We need a ball valve of our own for 3/4 inch lines. Heating fitters and workshop installers buy them from us by the box, and at the moment we resell someone else's. It shuts off water, heating circuits and dry, oil-free compressed air by hand in a quarter turn, clockwise to shut. You should be able to see from across a boiler room whether it's open. Reckon on 200,000 a year, and I'd like the works cost under 6 euros.

Both ends take male G 3/4 fittings to ISO 228-1, with up to 14 mm of thread. The way through should be straight and at least 17 mm clear. Rate it PN 40 from -20 to 110 °C, with a shell test at 60 bar. It has to fit a 75 mm gap between fittings, under a cover 55 mm above the pipe's axis, and the handle mustn't reach further than 105 mm from its pivot. Leave 20 mm under the handle for gloved fingers. Keep it below 400 g, because it often hangs on thin pipe. Fitters carry a spanner that opens to 35 mm, and they mustn't be able to loosen the valve itself while tightening a pipe. One hand has to turn it with no more than 60 N at full pressure. It should come up firm when open and when shut, 90 degrees apart within 2, and that same push against either end mustn't make anything yield. If the spindle starts to weep after some years, the fitter should be able to cure it without draining the system.

We're a general metal goods factory: foundry, forge, press shop, lathes and mills, welding, plating and plastics moulding. Seals, springs, fasteners and raw bar come from the usual trade suppliers.

The designer's answer:

**What the line and the hand ask for**

At 40 bar the pressure is 4 MPa, and at the shell test 6 MPa. The closed ball must carry that on a soft seat and still seal at low pressure. For the drive I allow 65 N at 80 mm from the spindle, which is 5.2 N m and a little above the 60 N in the brief. Against a stop 12 mm from the axis, the same torque becomes about 430 N.

**Getting a big enough ball into the body**

The cheapest body is one piece, with the ball loaded through the pipe thread. That thread's core is about 24 mm. A ball whose bore is 0.71 of its diameter has no closed surface left for a seat, and 0.71 × 24 is 17 mm, so the clear way and the seal can't both be had. A three-piece body with tie bolts takes any ball, but adds a second joint and a set of bolts, which the 6 euros don't favour.

I choose two pieces. A cap screws into the body on an M34 × 1 thread, and the ball passes through that opening. The ball is 31 mm with a 19 mm bore, in a 33 mm chamber. Each piece has its own 31 mm hexagon, so the fitter holds the one next to the pipe he is tightening and no torque crosses the joint. A high-strength anaerobic sealant locks and seals the cap's thread. The valve is therefore replaced when worn, not rebuilt.

**Letting the pressure do the sealing**

A ball held on bearings, with sprung seats, turns more easily. It needs a bearing above and below the ball and a sliding holder with springs behind each seat. The 75 mm gap leaves 8.5 mm for both holders together, and the extra pieces cost money. So the ball floats between two PTFE seats, and the pressure pushes it onto the downstream one.

Each seat touches the ball on a band from 19 to 23.5 mm in diameter, 149 mm² as seen along the pipe. At 40 bar the thrust is 4 MPa × π/4 × 21.2² = 1.4 kN, or 9.5 MPa on the band. That is close to the yield of plain PTFE when cold and too much for it at 110 °C, so the seats are filled with 25% glass.

For low pressure the seats are squeezed by 0.12 mm each when the cap runs home. Their rims have 0.15 mm of room all round, so the ball can spread them like hoops. The squeeze depends on turned depths, so pockets and seats are held to 0.02 mm.

**A spindle that can't blow out**

Pressure pushes the stem outwards with 4 MPa × π/4 × 9.94² = 310 N. A stem put in from above would hang on its gland. This one goes in from inside, and its 14 mm collar can't pass the 10 mm bore of the neck. It is 29.5 mm long, so it fits upright in the 33 mm chamber on its way in.

Three things seal it: a PTFE thrust washer on the collar, an EPDM O-ring of 9.5 × 1 mm, and a PTFE packing under a screwed gland. EPDM suits hot water, and the air is oil-free. The O-ring alone would be cheaper, but nobody could tighten it. The gland can follow the packing down by about 0.7 mm. The fitter takes off one nut and the lever to reach it, while the collar still holds the stem.

The tongue at the stem's foot stands in a slot across the ball's top, square to its bore. When the valve is shut, the slot lies along the pipe and the ball is free to float.

**A lever, and its two stops**

I estimate 3.3 N m to turn the ball at 40 bar, with plain PTFE seats. A small wing handle, pushed at 35 mm, would need 94 N. A lever held at 80 mm needs 41 N, and its direction shows whether the valve is open.

A flat lever just above the gland would leave only about 13 mm over the hexagon's corners. A longer stem would lift it by 12.5 mm, but at 42 mm it could no longer pass upright through the 33 mm chamber, and would have to be tilted in with its seals on. So the lever is cranked, which leaves about 25 mm for fingers.

It is S355 strip, 17 × 4 mm. A tab bent down at its rear meets one of two lugs on the body's neck when open and the other when shut. The lugs come with the forging and need no extra pieces. The stop load twists the strip beside the tab. Stress there rises steeply as the strip gets thinner: at 3 mm it would reach about 350 MPa, and the notch would yield.

**Making 200,000 a year**

- **Body:** hot forged in CW617N brass, turned, nickel plated. Bar would have to be about 60 mm thick to contain the neck and lugs, about 1.2 kg for each body. A casting risks pores in a 1.75 mm wall that must hold air. The dies part through the axes of pipe and neck, which asks for 3° of draft and rounded edges.
- **End cap:** forged hollow along its axis, its flats milled parallel, then turned and nickel plated.
- **Ball:** turned from hollow brass bar, slotted, polished and chrome plated.
- **Stem and gland:** turned from C360 bar and nickel plated.
- **Seats, washer and packing:** turned from PTFE tube, glass-filled for the seats.
- **Lever:** made in a progressive die and zinc plated, with one thickness throughout.
- **Grip:** red soft PVC, moulded over the lever.
- **Bought:** the O-ring and a thin M8 nut with a locking patch.

The outside steps down wherever the inside allows. Leaving both hexagon ends round at 41 mm would add 488 mm² × 33 mm of brass, about 135 g, and break the mass limit.

**Putting it together**

1. Lay the first seat in the body.
2. Put washer and O-ring on the stem, pass it in through the cap's opening and push it up the neck.
3. Slide the ball onto the tongue in the shut position, then turn it to open.
4. With the opening upwards, lay the second seat on the ball, apply sealant and screw the cap home.
5. Fit the packing and gland, and test with air.
6. Fit the lever with its grip, tighten the nut and check both stops.

**Check against the brief**

- **Ends:** met, female G 3/4 with 15 mm of thread.
- **Clear way:** met, 19 mm straight through.
- **Room:** met. Length is 66.5 mm, height 49.7 mm and reach 93 mm, the last two over the grip.
- **Finger room:** met under the whole grip, about 25 mm at the hexagon's corners and more over the pipe. Under the crank it is less.
- **Seeing whether it's open:** met, by a lever with a red grip that lies along the pipe when open and turns clockwise across it to shut.
- **Spanner:** met, 31 mm at both ends. If the fitter holds the wrong hexagon, tightening a pipe only tightens the cap's right-hand thread. Unscrewing a pipe that way would load the sealant, and could open the joint with pressure behind the shut ball. So the sealant is a high-strength grade, still to be tested at 110 °C: it must hold more torque than a tight pipe needs to come free.
- **Mass:** met, at about 357 g. My own aim was 290 g.
- **Shell at 60 bar:** to be tested. The thinnest plain wall sees 6 × 33 / (2 × 1.75) = 57 MPa, but the root of the neck will see more.
- **40 bar across the shut ball:** to be tested cold, down to -20 °C. At 110 °C it is missed: plain PTFE would give way, and I have no hot strength for the glass-filled seats to set against their 9.5 MPa. The model has the usual 25% of glass, but not yet a proven grade. One has to be chosen by its maker's figures for 110 °C, and both seats tested hot at 40 bar. It may cost some turning force.
- **Turning force:** to be tested with the glass-filled seats, estimated at 41 N with plain ones. Seat squeeze 0.05 mm off would change the torque noticeably.
- **90 ± 2 degrees:** 90 as drawn, to be tested on forged lugs, where 0.4 mm at 12 mm radius is 2 degrees.
- **No yield at the stops:** to be tested at both stops. At the shut stop, 430 N acting 9.5 mm below the strip's middle twists its 8 × 4 mm root to 430 × 9.5 / (0.246 × 8 × 4²) = 130 MPa in shear, or 225 MPa equivalent. Against 355 MPa that leaves a factor of 1.6 for the notch. Strip of 3 mm would save about 14 g, but its root would see 350 MPa, and the notch would raise that past 355 MPa.
- **Grip from -20 to 110 °C:** to be tested. Soft PVC stiffens in the cold and softens with heat, and the steel lever carries some of the line's heat to it.
- **Weeping spindle:** to be tested. The gland can be tightened with the line full, by up to about 0.7 mm.
- **Cost:** not costed. The two-piece body, floating ball, forged lugs and stamped lever serve it. The body's solid forging works against it: by estimate, over three quarters of the billet is trimmed or cut away. Side punches in the forge would save much of that.

design.py (build123d, millimetres) builds the pieces and their assembly, and ends with product, the parts list, where each made piece names the folder of its shop programs. Its other words: bodies: what moves as one, the first standing still; joins: how the copies of a body hold; joints: a tree, each at 0 in the pose drawn; holds_by: the pair that keeps a setting, or hand, or load; stops: copies that meet at the end of a range; order: each copy with the way it comes from, and how far; show: about six seconds of the product at work; stands: false if it is held, hung or bolted down; mounted: what a wall, door or bench holds; yearly: how many are made in a year; spec: the ratings, loads, sizes and flows of such a product; turn: leaves its place by turning.

FILE: design.py
"""Two-piece brass ball valve, G 3/4, PN 40, with a floating ball and a lever."""
from math import radians, tan

from build123d import *


# A size that ends in _X lies along the pipe, _Y across it and _Z up the stem, all from the ball's centre.
EDGE = 0.4  # chamfer of machined edges
BLEND, ROUND = 1, 0.8  # radii of forged edges
DRAFT, STOCK, END_STOCK = 3, 1, 2  # of the forgings

# Pipe ends: female G 3/4 to ISO 228-1
PIPE_D, PIPE_CORE, PIPE_PITCH = 26.441, 24.5, 1.814
PIPE_THREAD, PORT_X, PORT_CONE = 15, 16, 20
HEX_AF, FACE_D, HEX_BEVEL = 31, 30.5, 20

# Body: four diameters from the joint toward the hexagon, and where each ends
COLLAR_D, BARREL_D, BELLY_D, WAIST_D = 41, 38.5, 36.5, 30.5
COLLAR_X, BARREL_X, BELLY_X, WAIST_X = -14.5, -7, 8.5, 14.5
JOINT_X, END_X, STEP, HEX_SLOPE = -17.5, 32.5, 1.5, 35
NECK_D, NECK_Z, RIM_CHAMFER = 18.5, 27, 0.5
LUG_W, LUG_REACH, LUG_Z, SPOT_D = 4, 14.5, 28.5, 21  # the neck is faced out to SPOT_D, into its lug
JOINT_D, JOINT_PITCH, JOINT_THREAD = 34, 1, 9  # M34 x 1 between body and cap
CHAMBER_D, CHAMBER_X, POCKET_D, POCKET_X = 33, 7.5, 26, 14

# Inside the neck, from the chamber up: each diameter and where it ends
RECESS_D, RECESS_Z = 14.4, 17.1  # for the stem's collar and thrust washer
SEAL_D, SEAL_Z, SEAL_LEAD = 11.5, 18.3, 0.3  # for the O-ring
STEM_BORE, PACKING_Z = 10, 20  # the stem's lower bearing; the gland is its upper one
BOX_D, BOX_Z = 13.8, 22.3  # plain box, deeper than the packing and narrower than the thread's crests
GLAND_D, GLAND_PITCH, NECK_THREAD = 15, 1, 4.5  # M15 x 1, full to its end

# End cap; its hexagon stands where the thread runs home
CAP_L, FLANGE_T, FLANGE_SLOPE, CAP_TURN = 16.5, 1.7, 8, 20
SPIGOT_L, RELIEF_D, RELIEF_W = 7.5, 32.4, 1.5
PUNCH_DRAFT, DIE_R, WEB_T, FLAT_STOCK = 5, 4, 2, 0.7  # of its hollow forging

# Ball and seats
BALL_D, BALL_L, BORE, BALL_EDGE_R = 31, 23.6, 19, 0.3
SLOT_W, SLOT_Z = 4.2, 12.3
SEAT_T, SEAT_ROOM = 4, 0.15  # the ball spreads a seat into the room round its rim, so that it springs like a hoop
SEAT_SQUEEZE = 0.12  # pockets and seats are held to 0.02; a seat is drawn free, on its floor and so far into the ball

# Stem, its seals and its nut
STEM_PLAY, TONGUE_PLAY, LEAD_IN = 0.06, 0.2, 20
FOOT_D, FOOT_T, TONGUE_H = 14, 1, 3.1
WASHER_BORE, WASHER_T = 10.2, 0.5
KEY_D, KEY_H, KEY_PLAY = 9.6, 3.8, 0.05  # the flatted length in the lever's eye
ORING_BORE, ORING_CORD = 9.5, 1
PACKING_T, PACKING_NIP = 2, 0.04  # drawn free; shut in its box, the nip spreads it tight onto the stem
GLAND_L, GLAND_THREAD, THREAD_BEVEL = 9.6, 5.6, 30
NOSE_D, NOSE_L = 13.7, 1.2  # the gland's nose shuts the box, and can follow the packing 0.7 further
GLAND_AF, GLAND_HEAD, GLAND_BEVEL = 17, 3, 15
TIP_D, TIP_PITCH = 8, 1.25  # M8
UNDERCUT_D, UNDERCUT_W = 6.4, 1.5  # the nut runs clear of the thread's end
TIP_L, TIP_CHAMFER, DIMPLE_D = 10, 1.4, 4
NUT_AF, NUT_T, NUT_TURN = 14, 5, 12

# Lever and grip
LEVER_T = 4  # 3 would yield beside the tab
LEVER_W, LEVER_Z, LEVER_REACH, LEVER_END_R = 17, 32, 92, 5
CRANK_X, CRANK_RISE, CRANK_ANGLE, BEND_R, KNEE_R = 12, 12.5, 45, 2.5, 4
HEEL_X, CORNER_R = -9.3, 1.5
ROLL_R = 0.3  # of its upper edge: as much as punching and tumbling leave
TAB_X, TAB_Z, TAB_STEP_Z, TAB_STEP_RISE = -16, 22.5, 27.6, 0.8
TAB_OPEN_Y, TAB_SHUT_Y = 0.5, 5  # the tab's two stop edges
EYE_D, EYE_AF = 9.8, 5.4  # shaved to size
PILOT_D, PILOT_X, PILOT_FILL = 6, 78, 0.5  # pilots the lever in die and mould; the grip keys into its mouth
GRIP_X, GRIP_R = 28, 1.6
GRIP_WALL, GRIP_TOP = 1, 1.2
REST_L, REST_W, REST_X = 12, 2, range(42, 88, 15)  # slots underneath, from the mould's rests for the lever


def rise(run, angle):
    return run * tan(radians(angle))


AXIS_HEIGHT = COLLAR_D / 2
CONE_X = CHAMBER_X + (CHAMBER_D - POCKET_D) / 2
SEAT_D, STEM_D = POCKET_D - 2 * SEAT_ROOM, STEM_BORE - STEM_PLAY
WASHER_Z, ORING_Z, GLAND_Z = RECESS_Z - WASHER_T, (RECESS_Z + SEAL_Z) / 2, PACKING_Z + PACKING_T - PACKING_NIP
SHANK_L, SHANK_LEAD = LEVER_Z - WASHER_Z, rise((STEM_D - KEY_D) / 2, 90 - LEAD_IN)
TIP_THREAD, DIMPLE_DEPTH = TIP_L - KEY_H - UNDERCUT_W, rise(DIMPLE_D / 2, 30)
GLAND_CORE, GLAND_LEAD = GLAND_D - GLAND_PITCH, NOSE_L + rise((GLAND_D - NOSE_D) / 2, THREAD_BEVEL)
KNEE_X, GRIP_Z = CRANK_X + rise(CRANK_RISE, 90 - CRANK_ANGLE), LEVER_Z + CRANK_RISE + LEVER_T / 2


def pipe_end(floor, end):
    """Half section (along, radius) of a G 3/4 port: from the passage, over the end face, to the hexagon's bevel."""
    run_out, core, r = end - PIPE_THREAD, PIPE_CORE / 2, PIPE_D / 2
    return [(floor - rise(core - BORE / 2, PORT_CONE), BORE / 2), (floor, core), (run_out, core), (run_out, r), (end - EDGE, r),
            (end, r + EDGE), (end, FACE_D / 2), (end - rise(COLLAR_D - FACE_D / 2, HEX_BEVEL), COLLAR_D)]


def body_forging():
    collar, barrel, belly, waist, neck = (d / 2 for d in (COLLAR_D, BARREL_D, BELLY_D, WAIST_D, NECK_D))
    left, right = JOINT_X - END_STOCK, END_X + END_STOCK
    stop, lean, rim = TAB_SHUT_Y + rise(TAB_X + LEVER_T, DRAFT), rise(LUG_REACH, DRAFT), NECK_Z - RIM_CHAMFER
    with BuildPart() as forging:
        with BuildSketch(Plane.YZ) as hexagon:
            RegularPolygon(HEX_AF / 2, 6, major_radius=False, rotation=30)
            fillet(hexagon.vertices(), BLEND)
        extrude(amount=right)
        with BuildSketch():  # its corners slope down to the waist
            Polygon((WAIST_X - rise(waist, HEX_SLOPE), 0), (WAIST_X + rise(collar - waist, HEX_SLOPE), collar),
                    (right, collar), (right, 0), align=None)
        revolve(axis=Axis.X, mode=Mode.INTERSECT)
        fillet(forging.faces().filter_by(GeomType.CONE).edges().filter_by(GeomType.LINE, reverse=True), ROUND)
        with BuildSketch() as shell:
            Polygon((left, 0), (left, collar), (COLLAR_X, collar), (COLLAR_X + STEP, barrel), (BARREL_X, barrel),
                    (BARREL_X + STEP, belly), (BELLY_X, belly), (BELLY_X + belly - waist, waist), (END_X, waist), (END_X, 0), align=None)
            fillet([v for v in shell.vertices() if left < v.X < WAIST_X], BLEND)
        revolve(axis=Axis.X)
        fillet(forging.edges(Select.NEW), ROUND)
        with BuildSketch() as post:  # the neck and its two stop lugs, which stay as forged
            Circle(neck)
            with Locations((0, TAB_OPEN_Y)):
                lug = Rectangle(LUG_REACH, LUG_W, align=Align.MAX)  # stop at open
            Polygon((stop, 0), (neck, 0), (neck - lean, LUG_REACH), (stop + lean, LUG_REACH), align=None)  # stop at shut
            fillet([v for v in post.vertices() if abs(v.Y) > BLEND or v.X < 0], ROUND)
        extrude(amount=LUG_Z)
        fillet(forging.edges(Select.NEW), ROUND)
        fillet(forging.edges().group_by(Axis.Z)[-1], EDGE)
        with BuildPart(mode=Mode.SUBTRACT):  # above the rim stay only the open lug's head, a cone and the shut lug's draft
            with BuildSketch(Plane.XY.offset(rim)):
                Circle(collar)
                add(lug, mode=Mode.SUBTRACT)
            extrude(amount=LUG_Z)
            with BuildSketch(Plane.YZ):
                Polygon((0, rim), (neck, rim), (0, rim + neck), align=None)
            revolve(mode=Mode.SUBTRACT)
            with BuildSketch(Plane.YZ.offset(stop)):
                Polygon((0, rim), (LUG_REACH, rim), (0, rim + lean), align=None)
            extrude(amount=neck, mode=Mode.SUBTRACT)
        with BuildSketch(Plane.XZ), Locations((left, 0)):  # draft on the three mouths
            Rectangle(right - left, 2 * LUG_Z, align=(Align.MIN, Align.CENTER))
        extrude(amount=COLLAR_D, both=True, taper=DRAFT, mode=Mode.INTERSECT)
    return forging.part


def make_body():
    run_out, r = JOINT_X + JOINT_THREAD, JOINT_D / 2
    recess, seal, stem, box, gland, spot = (d / 2 for d in (RECESS_D, SEAL_D, STEM_BORE, BOX_D, GLAND_D, SPOT_D))
    with BuildPart() as body:
        add(body_forging())
        with BuildSketch():  # joint face and port
            Polygon((JOINT_X, COLLAR_D), (JOINT_X, r + EDGE), (JOINT_X + EDGE, r), (run_out, r), (run_out, CHAMBER_D / 2),
                    (CHAMBER_X, CHAMBER_D / 2), (CONE_X, POCKET_D / 2), (POCKET_X, POCKET_D / 2), (POCKET_X, BORE / 2),
                    *pipe_end(PORT_X, END_X), align=None)
        revolve(axis=Axis.X, mode=Mode.INTERSECT)
        with BuildSketch(Plane.YZ):  # the neck's face
            Polygon((0, 0), (recess, 0), (recess, RECESS_Z), (seal + rise(SEAL_LEAD, LEAD_IN), RECESS_Z), (seal, RECESS_Z + SEAL_LEAD),
                    (seal, SEAL_Z), (stem, SEAL_Z), (stem, PACKING_Z), (box, PACKING_Z), (box, BOX_Z),
                    (GLAND_CORE / 2, NECK_Z - NECK_THREAD), (gland, NECK_Z - NECK_THREAD), (gland, NECK_Z), (spot, NECK_Z),
                    (spot, LUG_Z), (0, LUG_Z), align=None)
        revolve(mode=Mode.SUBTRACT)
    return body.part


def cap_outside(draft=0, stock=0, corner=BLEND):
    """Hexagon, flange and spigot; z = 0 is the joint face."""
    flange, spigot, top, bottom = COLLAR_D / 2, JOINT_D / 2 + STOCK, CAP_L + STOCK, -SPIGOT_L - STOCK
    with BuildPart() as outside:
        with BuildSketch() as hexagon:
            RegularPolygon(HEX_AF / 2 + stock + rise(CAP_L, draft), 6, major_radius=False)
            fillet(hexagon.vertices(), corner)
        extrude(amount=top, taper=draft)
        with BuildSketch(Plane.XZ) as section:
            Polygon((0, bottom), (spigot, bottom), (spigot + rise(SPIGOT_L, DRAFT), -STOCK), (flange, -STOCK), (flange, FLANGE_T),
                    (0, FLANGE_T + rise(flange, FLANGE_SLOPE)), align=None)
            fillet([v for v in section.vertices() if v.X > 0], ROUND)
        revolve()
        fillet(outside.edges(Select.NEW), BLEND)
    return outside.part


def cap_forging():
    # Pressed hollow along its axis and parted at the flange; the flats are then milled parallel
    port, pocket, top = PIPE_CORE / 2 - STOCK, POCKET_D / 2 - STOCK, CAP_L + STOCK
    floor = JOINT_X + POCKET_X - STOCK
    web = floor + WEB_T
    with BuildPart() as forging:
        add(cap_outside(DRAFT, FLAT_STOCK, DIE_R))
        with BuildSketch(Plane.XZ) as hollows:
            Polygon((0, web), (port - rise(top - web, PUNCH_DRAFT), web), (port, top), (0, top), align=None)
            Polygon((0, floor), (0, floor - top), (pocket + rise(top, PUNCH_DRAFT), floor - top), (pocket, floor), align=None)
            fillet([v for v in hollows.vertices() if v.X > 0 and abs(v.Y) < SPIGOT_L], DIE_R)
        revolve(mode=Mode.SUBTRACT)
    return forging.part


def make_end_cap():
    r, relief, pocket, floor, cone = JOINT_D / 2, RELIEF_D / 2, POCKET_D / 2, JOINT_X + POCKET_X, JOINT_X + CONE_X
    with BuildPart() as cap:
        add(cap_outside())
        with BuildSketch(Plane.ZX):  # joint face and port
            Polygon((0, COLLAR_D), (0, relief), (-RELIEF_W, relief), (-RELIEF_W, r), (r - relief - SPIGOT_L, r), (-SPIGOT_L, relief),
                    (-SPIGOT_L, pocket + cone + SPIGOT_L), (cone, pocket), (floor, pocket), (floor, BORE / 2),
                    *pipe_end(JOINT_X + PORT_X, CAP_L), align=None)
        revolve(mode=Mode.INTERSECT)
    return cap.part


def make_ball():
    with BuildPart() as ball:
        with BuildSketch() as section:
            Circle(BALL_D / 2)
            with Locations((0, BORE / 2)):
                Rectangle(BALL_L, BALL_D, align=(Align.CENTER, Align.MIN), mode=Mode.INTERSECT)
            fillet(section.vertices(), BALL_EDGE_R)  # so that the bore can't cut the seats
        revolve(axis=Axis.X)
        with BuildSketch(Plane.XY.offset(SLOT_Z)):  # square to the bore: the shut ball floats along the pipe
            Rectangle(SLOT_W, BALL_D)
        extrude(amount=BALL_D / 2, mode=Mode.SUBTRACT)
        split(bisect_by=Plane.XY.offset(-SLOT_Z))  # the flat underside lightens it, and stays clear of the seats
    return ball.part


def make_seat():
    with BuildPart() as seat:
        with BuildSketch(Plane.XZ) as section:
            with Locations((BORE / 2, 0)):
                Rectangle((SEAT_D - BORE) / 2, SEAT_T, align=Align.MIN)
            chamfer(section.vertices().group_by(Axis.X)[-1].sort_by(Axis.Y)[0], EDGE)
            with Locations((0, POCKET_X + SEAT_SQUEEZE)):  # spherical face
                Circle(BALL_D / 2, mode=Mode.SUBTRACT)
        revolve()
    return seat.part


def make_stem():
    # z = 0 is the top of the collar, which can't pass the neck
    foot, shank, key, tip = FOOT_D / 2, STEM_D / 2, KEY_D / 2, TIP_D / 2
    bottom, step, top = -FOOT_T - TONGUE_H, SHANK_L + KEY_H, SHANK_L + TIP_L
    with BuildPart() as stem:
        with BuildSketch(Plane.XZ):  # a cone below the flats leads the seals onto the plain shank
            Polygon((0, bottom), (foot, bottom), (foot, 0), (shank, 0), (shank, SHANK_L - SHANK_LEAD), (key, SHANK_L), (key, step),
                    (tip, step), (tip, top - TIP_CHAMFER), (tip - TIP_CHAMFER, top), (DIMPLE_D / 2, top),
                    (0, top - DIMPLE_DEPTH), align=None)
            with Locations((UNDERCUT_D / 2, step)):
                Rectangle(tip, UNDERCUT_W, align=Align.MIN, mode=Mode.SUBTRACT)
        revolve()
        with BuildSketch(Plane.XY.offset(SHANK_L)), PolarLocations((EYE_AF - KEY_PLAY) / 2, 2, 90):  # flats for the lever
            Rectangle(STEM_D, STEM_D, align=(Align.MIN, Align.CENTER))
        extrude(amount=TIP_L, mode=Mode.SUBTRACT)
        with BuildSketch(Plane.XY.offset(bottom)), PolarLocations((SLOT_W - TONGUE_PLAY) / 2, 2):  # tongue for the ball
            Rectangle(FOOT_D, FOOT_D, align=(Align.MIN, Align.CENTER))
        extrude(amount=TONGUE_H, mode=Mode.SUBTRACT)
    return stem.part


def ring(outer, inner, height):
    with BuildPart() as part:
        with BuildSketch():
            Circle(outer / 2)
            Circle(inner / 2, mode=Mode.SUBTRACT)
        extrude(amount=height)
    return part.part


def make_thrust_washer():
    return ring(FOOT_D, WASHER_BORE, WASHER_T)


def make_packing():
    return ring(BOX_D, STEM_BORE, PACKING_T)


def make_o_ring():  # at its free size; stem and neck squeeze it by a fifth
    with BuildPart() as o_ring:
        Torus((ORING_BORE + ORING_CORD) / 2, ORING_CORD / 2)
    return o_ring.part


def make_gland():
    r, under, face = GLAND_D / 2, GLAND_L - GLAND_HEAD, (GLAND_AF - EDGE) / 2
    with BuildPart() as gland:
        with BuildSketch():
            RegularPolygon(GLAND_AF / 2, 6, major_radius=False)
        extrude(amount=GLAND_L)
        with BuildSketch(Plane.XZ):  # bore, nose, thread and bevelled head
            Polygon((STEM_BORE / 2, 0), (NOSE_D / 2, 0), (NOSE_D / 2, NOSE_L), (r, GLAND_LEAD), (r, under), (GLAND_AF, under),
                    (GLAND_AF, GLAND_L - rise(GLAND_AF - face, GLAND_BEVEL)), (face, GLAND_L), (STEM_BORE / 2, GLAND_L), align=None)
        revolve(mode=Mode.INTERSECT)
    return gland.part


def make_lever_nut():
    r, face, corner = TIP_D / 2, (NUT_AF - EDGE) / 2, 0.6 * NUT_AF
    bevel = rise(corner - face, 30)
    with BuildPart() as nut:
        with BuildSketch():
            RegularPolygon(NUT_AF / 2, 6, major_radius=False)
        extrude(amount=NUT_T)
        with BuildSketch(Plane.XZ):  # countersunk and bevelled on both sides
            Polygon((r, EDGE), (r + EDGE, 0), (face, 0), (corner, bevel), (corner, NUT_T - bevel), (face, NUT_T),
                    (r + EDGE, NUT_T), (r, NUT_T - EDGE), align=None)
        revolve(mode=Mode.INTERSECT)
    return nut.part


def make_lever():
    # The origin is on the stem's axis, on the lever's underside.
    half, top, step, end = LEVER_W / 2, CRANK_RISE + LEVER_T, TAB_STEP_Z - LEVER_Z, TAB_Z - LEVER_Z
    with BuildPart() as lever:
        with BuildSketch(Plane.XZ):  # side view: tab, hub, crank and arm
            with BuildLine():
                FilletPolyline((TAB_X, end), (TAB_X, LEVER_T), (CRANK_X, LEVER_T), (KNEE_X, top), (LEVER_REACH, top),
                               radius=(BEND_R + LEVER_T, BEND_R, KNEE_R + LEVER_T))
                offset(amount=LEVER_T, side=Side.RIGHT)
            make_face()
        extrude(amount=half, both=True)
        with BuildSketch(Plane.XY.offset(end)) as plan:
            Polygon((TAB_X, TAB_OPEN_Y), (HEEL_X, TAB_OPEN_Y), (HEEL_X, -half), (LEVER_REACH, -half),
                    (LEVER_REACH, half), (TAB_X, half), align=None)
            fillet(plan.vertices().group_by(Axis.X)[1], CORNER_R)
            fillet(plan.vertices().group_by(Axis.X)[-1], LEVER_END_R)
            with Locations((PILOT_X, 0)):
                Circle(PILOT_D / 2, mode=Mode.SUBTRACT)
        extrude(amount=top - end, mode=Mode.INTERSECT)
        with BuildSketch(Plane.YZ) as waste:  # the tab steps down to a finger
            Polygon((TAB_OPEN_Y, -BEND_R), (TAB_OPEN_Y, end), (TAB_SHUT_Y, end), (TAB_SHUT_Y, step), (half, step + TAB_STEP_RISE),
                    (half, 0), (LEVER_W, 0), (LEVER_W, 2 * end), (0, 2 * end), align=None)
            fillet(waste.vertices().filter_by_position(Axis.Y, end, step + TAB_STEP_RISE), CORNER_R)
        extrude(amount=-TAB_X, both=True, mode=Mode.SUBTRACT)
        fillet(lever.edges().group_by(Axis.Z)[-1].filter_by(Axis.X), ROLL_R)  # the upper edge, all round
        with BuildSketch():  # flat-sided eye
            Circle(EYE_D / 2)
            Rectangle(LEVER_W, EYE_AF, mode=Mode.INTERSECT)
        extrude(amount=LEVER_T, mode=Mode.SUBTRACT)
    return lever.part


def make_grip():
    # The origin is the middle of its mouth.
    with BuildPart() as grip:
        with BuildSketch(Plane.XY.offset(-LEVER_T / 2 - GRIP_WALL)) as plan:
            Rectangle(LEVER_REACH + GRIP_WALL - GRIP_X, LEVER_W + 2 * GRIP_WALL, align=(Align.MIN, Align.CENTER))
            fillet(plan.vertices().group_by(Axis.X)[-1], LEVER_END_R + GRIP_WALL)
        extrude(amount=GRIP_WALL + LEVER_T + GRIP_TOP)
        fillet([e for e in grip.edges().filter_by(Plane.XY) if e.center().X > GRIP_R], GRIP_R)
        with Locations((-GRIP_X, 0, LEVER_Z - GRIP_Z)):
            add(make_lever(), mode=Mode.SUBTRACT)
        with BuildSketch(Plane.XY.offset(LEVER_T / 2 - PILOT_FILL)):  # where the mould's rests and pilot stood
            with Locations([(x - GRIP_X, 0) for x in REST_X]):
                SlotOverall(REST_L, REST_W, rotation=90)
            with Locations((PILOT_X - GRIP_X, 0)):
                Circle(PILOT_D / 2)
        extrude(amount=-LEVER_T - GRIP_WALL, mode=Mode.SUBTRACT)
    return grip.part


def at(x=0, z=0, turn=(0, 0, 0)):
    """A place measured from the ball's centre."""
    return Location((x, 0, AXIS_HEIGHT + z), turn)


def thread(male, d, pitch, start, end):
    return {"male": male, "d": d, "pitch": pitch, "from": start, "to": end}


if __name__ == "__main__":
    seat = make_seat()
    assembly = Compound(children=[
        at() * make_body(),  # Body-1
        at(JOINT_X, turn=(-CAP_TURN, -90, 0)) * make_end_cap(),  # End cap-1
        at() * make_ball(),  # Ball-1
        at(POCKET_X, turn=(0, -90, 0)) * seat,  # Seat-1
        at(-POCKET_X, turn=(0, 90, 0)) * seat,  # Seat-2
        at(z=WASHER_Z) * make_stem(),  # Stem-1
        at(z=WASHER_Z) * make_thrust_washer(),  # Thrust washer-1
        at(z=ORING_Z) * make_o_ring(),  # O-ring-1
        at(z=PACKING_Z) * make_packing(),  # Packing-1
        at(z=GLAND_Z, turn=(0, 0, NUT_TURN)) * make_gland(),  # Gland-1
        at(z=LEVER_Z) * make_lever(),  # Lever-1
        at(GRIP_X, GRIP_Z) * make_grip(),  # Grip-1
        at(z=LEVER_Z + LEVER_T, turn=(0, 0, NUT_TURN)) * make_lever_nut(),  # Lever nut-1
    ])

UP, DOWN, LEFT, RIGHT, CENTRE = [0, 0, 1], [0, 0, -1], [-1, 0, 0], [1, 0, 0], [0, 0, AXIS_HEIGHT]
product = {
    "name": "Ball valve G 3/4",
    "yearly": 200000,

    "pieces": {
        "Body": {"folder": "body", "material": "brass CW617N", "finish": "nickel", "threads": [
            thread(False, JOINT_D, JOINT_PITCH, [JOINT_X, 0, 0], [JOINT_X + JOINT_THREAD, 0, 0]),
            thread(False, PIPE_D, PIPE_PITCH, [END_X, 0, 0], [END_X - PIPE_THREAD, 0, 0]),
            thread(False, GLAND_D, GLAND_PITCH, [0, 0, NECK_Z], [0, 0, NECK_Z - NECK_THREAD])]},
        "End cap": {"folder": "end_cap", "material": "brass CW617N", "finish": "nickel", "threads": [
            thread(True, JOINT_D, JOINT_PITCH, [0, 0, -SPIGOT_L], [0, 0, -RELIEF_W]),
            thread(False, PIPE_D, PIPE_PITCH, [0, 0, CAP_L], [0, 0, CAP_L - PIPE_THREAD])]},
        "Ball": {"folder": "ball", "material": "brass CW617N", "finish": "chrome"},
        "Seat": {"folder": "seat", "material": "PTFE", "finish": "white plastic"},  # filled with 25% glass
        "Stem": {"folder": "stem", "material": "brass C360", "finish": "nickel", "threads": [
            thread(True, TIP_D, TIP_PITCH, [0, 0, SHANK_L + TIP_L], [0, 0, SHANK_L + TIP_L - TIP_THREAD])]},
        "Thrust washer": {"folder": "thrust_washer", "material": "PTFE", "finish": "white plastic"},
        "O-ring": {"bought": f"ORING {ORING_BORE}x{ORING_CORD}", "material": "rubber EPDM"},
        "Packing": {"folder": "packing", "material": "PTFE", "finish": "white plastic"},
        "Gland": {"folder": "gland", "material": "brass C360", "finish": "nickel", "threads": [
            thread(True, GLAND_D, GLAND_PITCH, [0, 0, NOSE_L], [0, 0, GLAND_THREAD])]},
        "Lever": {"folder": "lever", "material": "structural steel S355", "finish": "zinc steel"},  # forming grade S355MC
        "Grip": {"folder": "grip", "material": "PVC", "finish": "#d2262c plastic"},  # a soft, plasticised grade
        "Lever nut": {"bought": "thin hexagon nut M8, 14 across flats, 5 high, with locking patch", "material": "steel",
                      "finish": "zinc steel", "threads": [thread(False, TIP_D, TIP_PITCH, [0, 0, 0], [0, 0, NUT_T])]},
    },
    # The ball isn't fast to the stem: it floats on the tongue, and follows it with 1 degree of play each way
    "bodies": {"housing": ["Body-1"], "spindle": ["Stem-1", "Ball-1", "Lever-1", "Grip-1", "Lever nut-1"]},
    "joins": [["Grip-1", "Lever-1", "overmould"],
              ["End cap-1", "Body-1", "glue"]],  # the thread holds the cap; high-strength anaerobic sealant locks and seals it
    "joints": [{"name": "valve", "type": "hinge", "on": "housing", "moves": "spindle", "at": CENTRE, "axis": DOWN,
                "range": [0, 90], "holds_by": ["Seat-1", "Ball-1"]}],  # both seats and the packing hold it
    "stops": [{"joint": "valve", "at": angle, "between": ["Lever-1", "Body-1"]} for angle in (0, 90)],
    "order": [  # cap, gland and nut are screwed on, not pushed
        {"put": ["Body-1"]},
        {"put": ["Seat-1"], "from": LEFT, "travel": 40},
        {"group": "stem", "steps": [{"put": ["Stem-1"]}, {"put": ["Thrust washer-1"], "from": UP, "travel": 26},
                                    {"put": ["O-ring-1"], "from": UP, "travel": 28}]},
        {"put": ["@stem"], "path": [[0, 0, -NECK_Z], [-45, 0, 0]]},
        # The ball slides onto the tongue with both in the shut position; the stem then turns to open with it
        {"put": ["Ball-1"], "from": LEFT, "travel": 70, "turn": {"at": CENTRE, "axis": DOWN, "angle": 90}},
        {"put": ["Seat-2"], "from": LEFT, "travel": 80},  # laid on the ball with the body's mouth up; the cap's cone gathers it
        {"put": ["End cap-1"], "from": LEFT, "travel": 100},
        {"put": ["Packing-1"], "from": UP, "travel": 23},
        {"put": ["Gland-1"], "from": UP, "travel": 28},
        # The grip is moulded round the lever and into its pilot hole, not slid on
        {"group": "handle", "steps": [{"put": ["Lever-1"]}, {"put": ["Grip-1"], "from": RIGHT, "travel": 70}]},
        {"put": ["@handle"], "from": UP, "travel": 40},
        {"put": ["Lever nut-1"], "from": UP, "travel": 50},
    ],
    "show": [{"move": {"valve": 90}, "seconds": 2.5}, {"move": {"valve": 45}, "seconds": 1.5}, {"move": {"valve": 0}, "seconds": 2}],
    "stands": False,
    "mounted": ["Body-1", "End cap-1"],  # each hangs on its pipe
    "spec": {
        "grams": 290,
        "mates": [["Body-1", "G3/4"], ["End cap-1", "G3/4"]],
        "loads": [{"in": "Body-1", "bar": 40}, {"in": "End cap-1", "bar": 40}, {"joint": "valve", "newtons": 65}],
        "flows": [{"of": "water", "bar": 40, "in": [JOINT_X - CAP_L + 2, 0, AXIS_HEIGHT], "out": [END_X - 2, 0, AXIS_HEIGHT],
                   "open": {"valve": 0}, "shut": {"valve": 90}, "bore": 18}],
    },
}
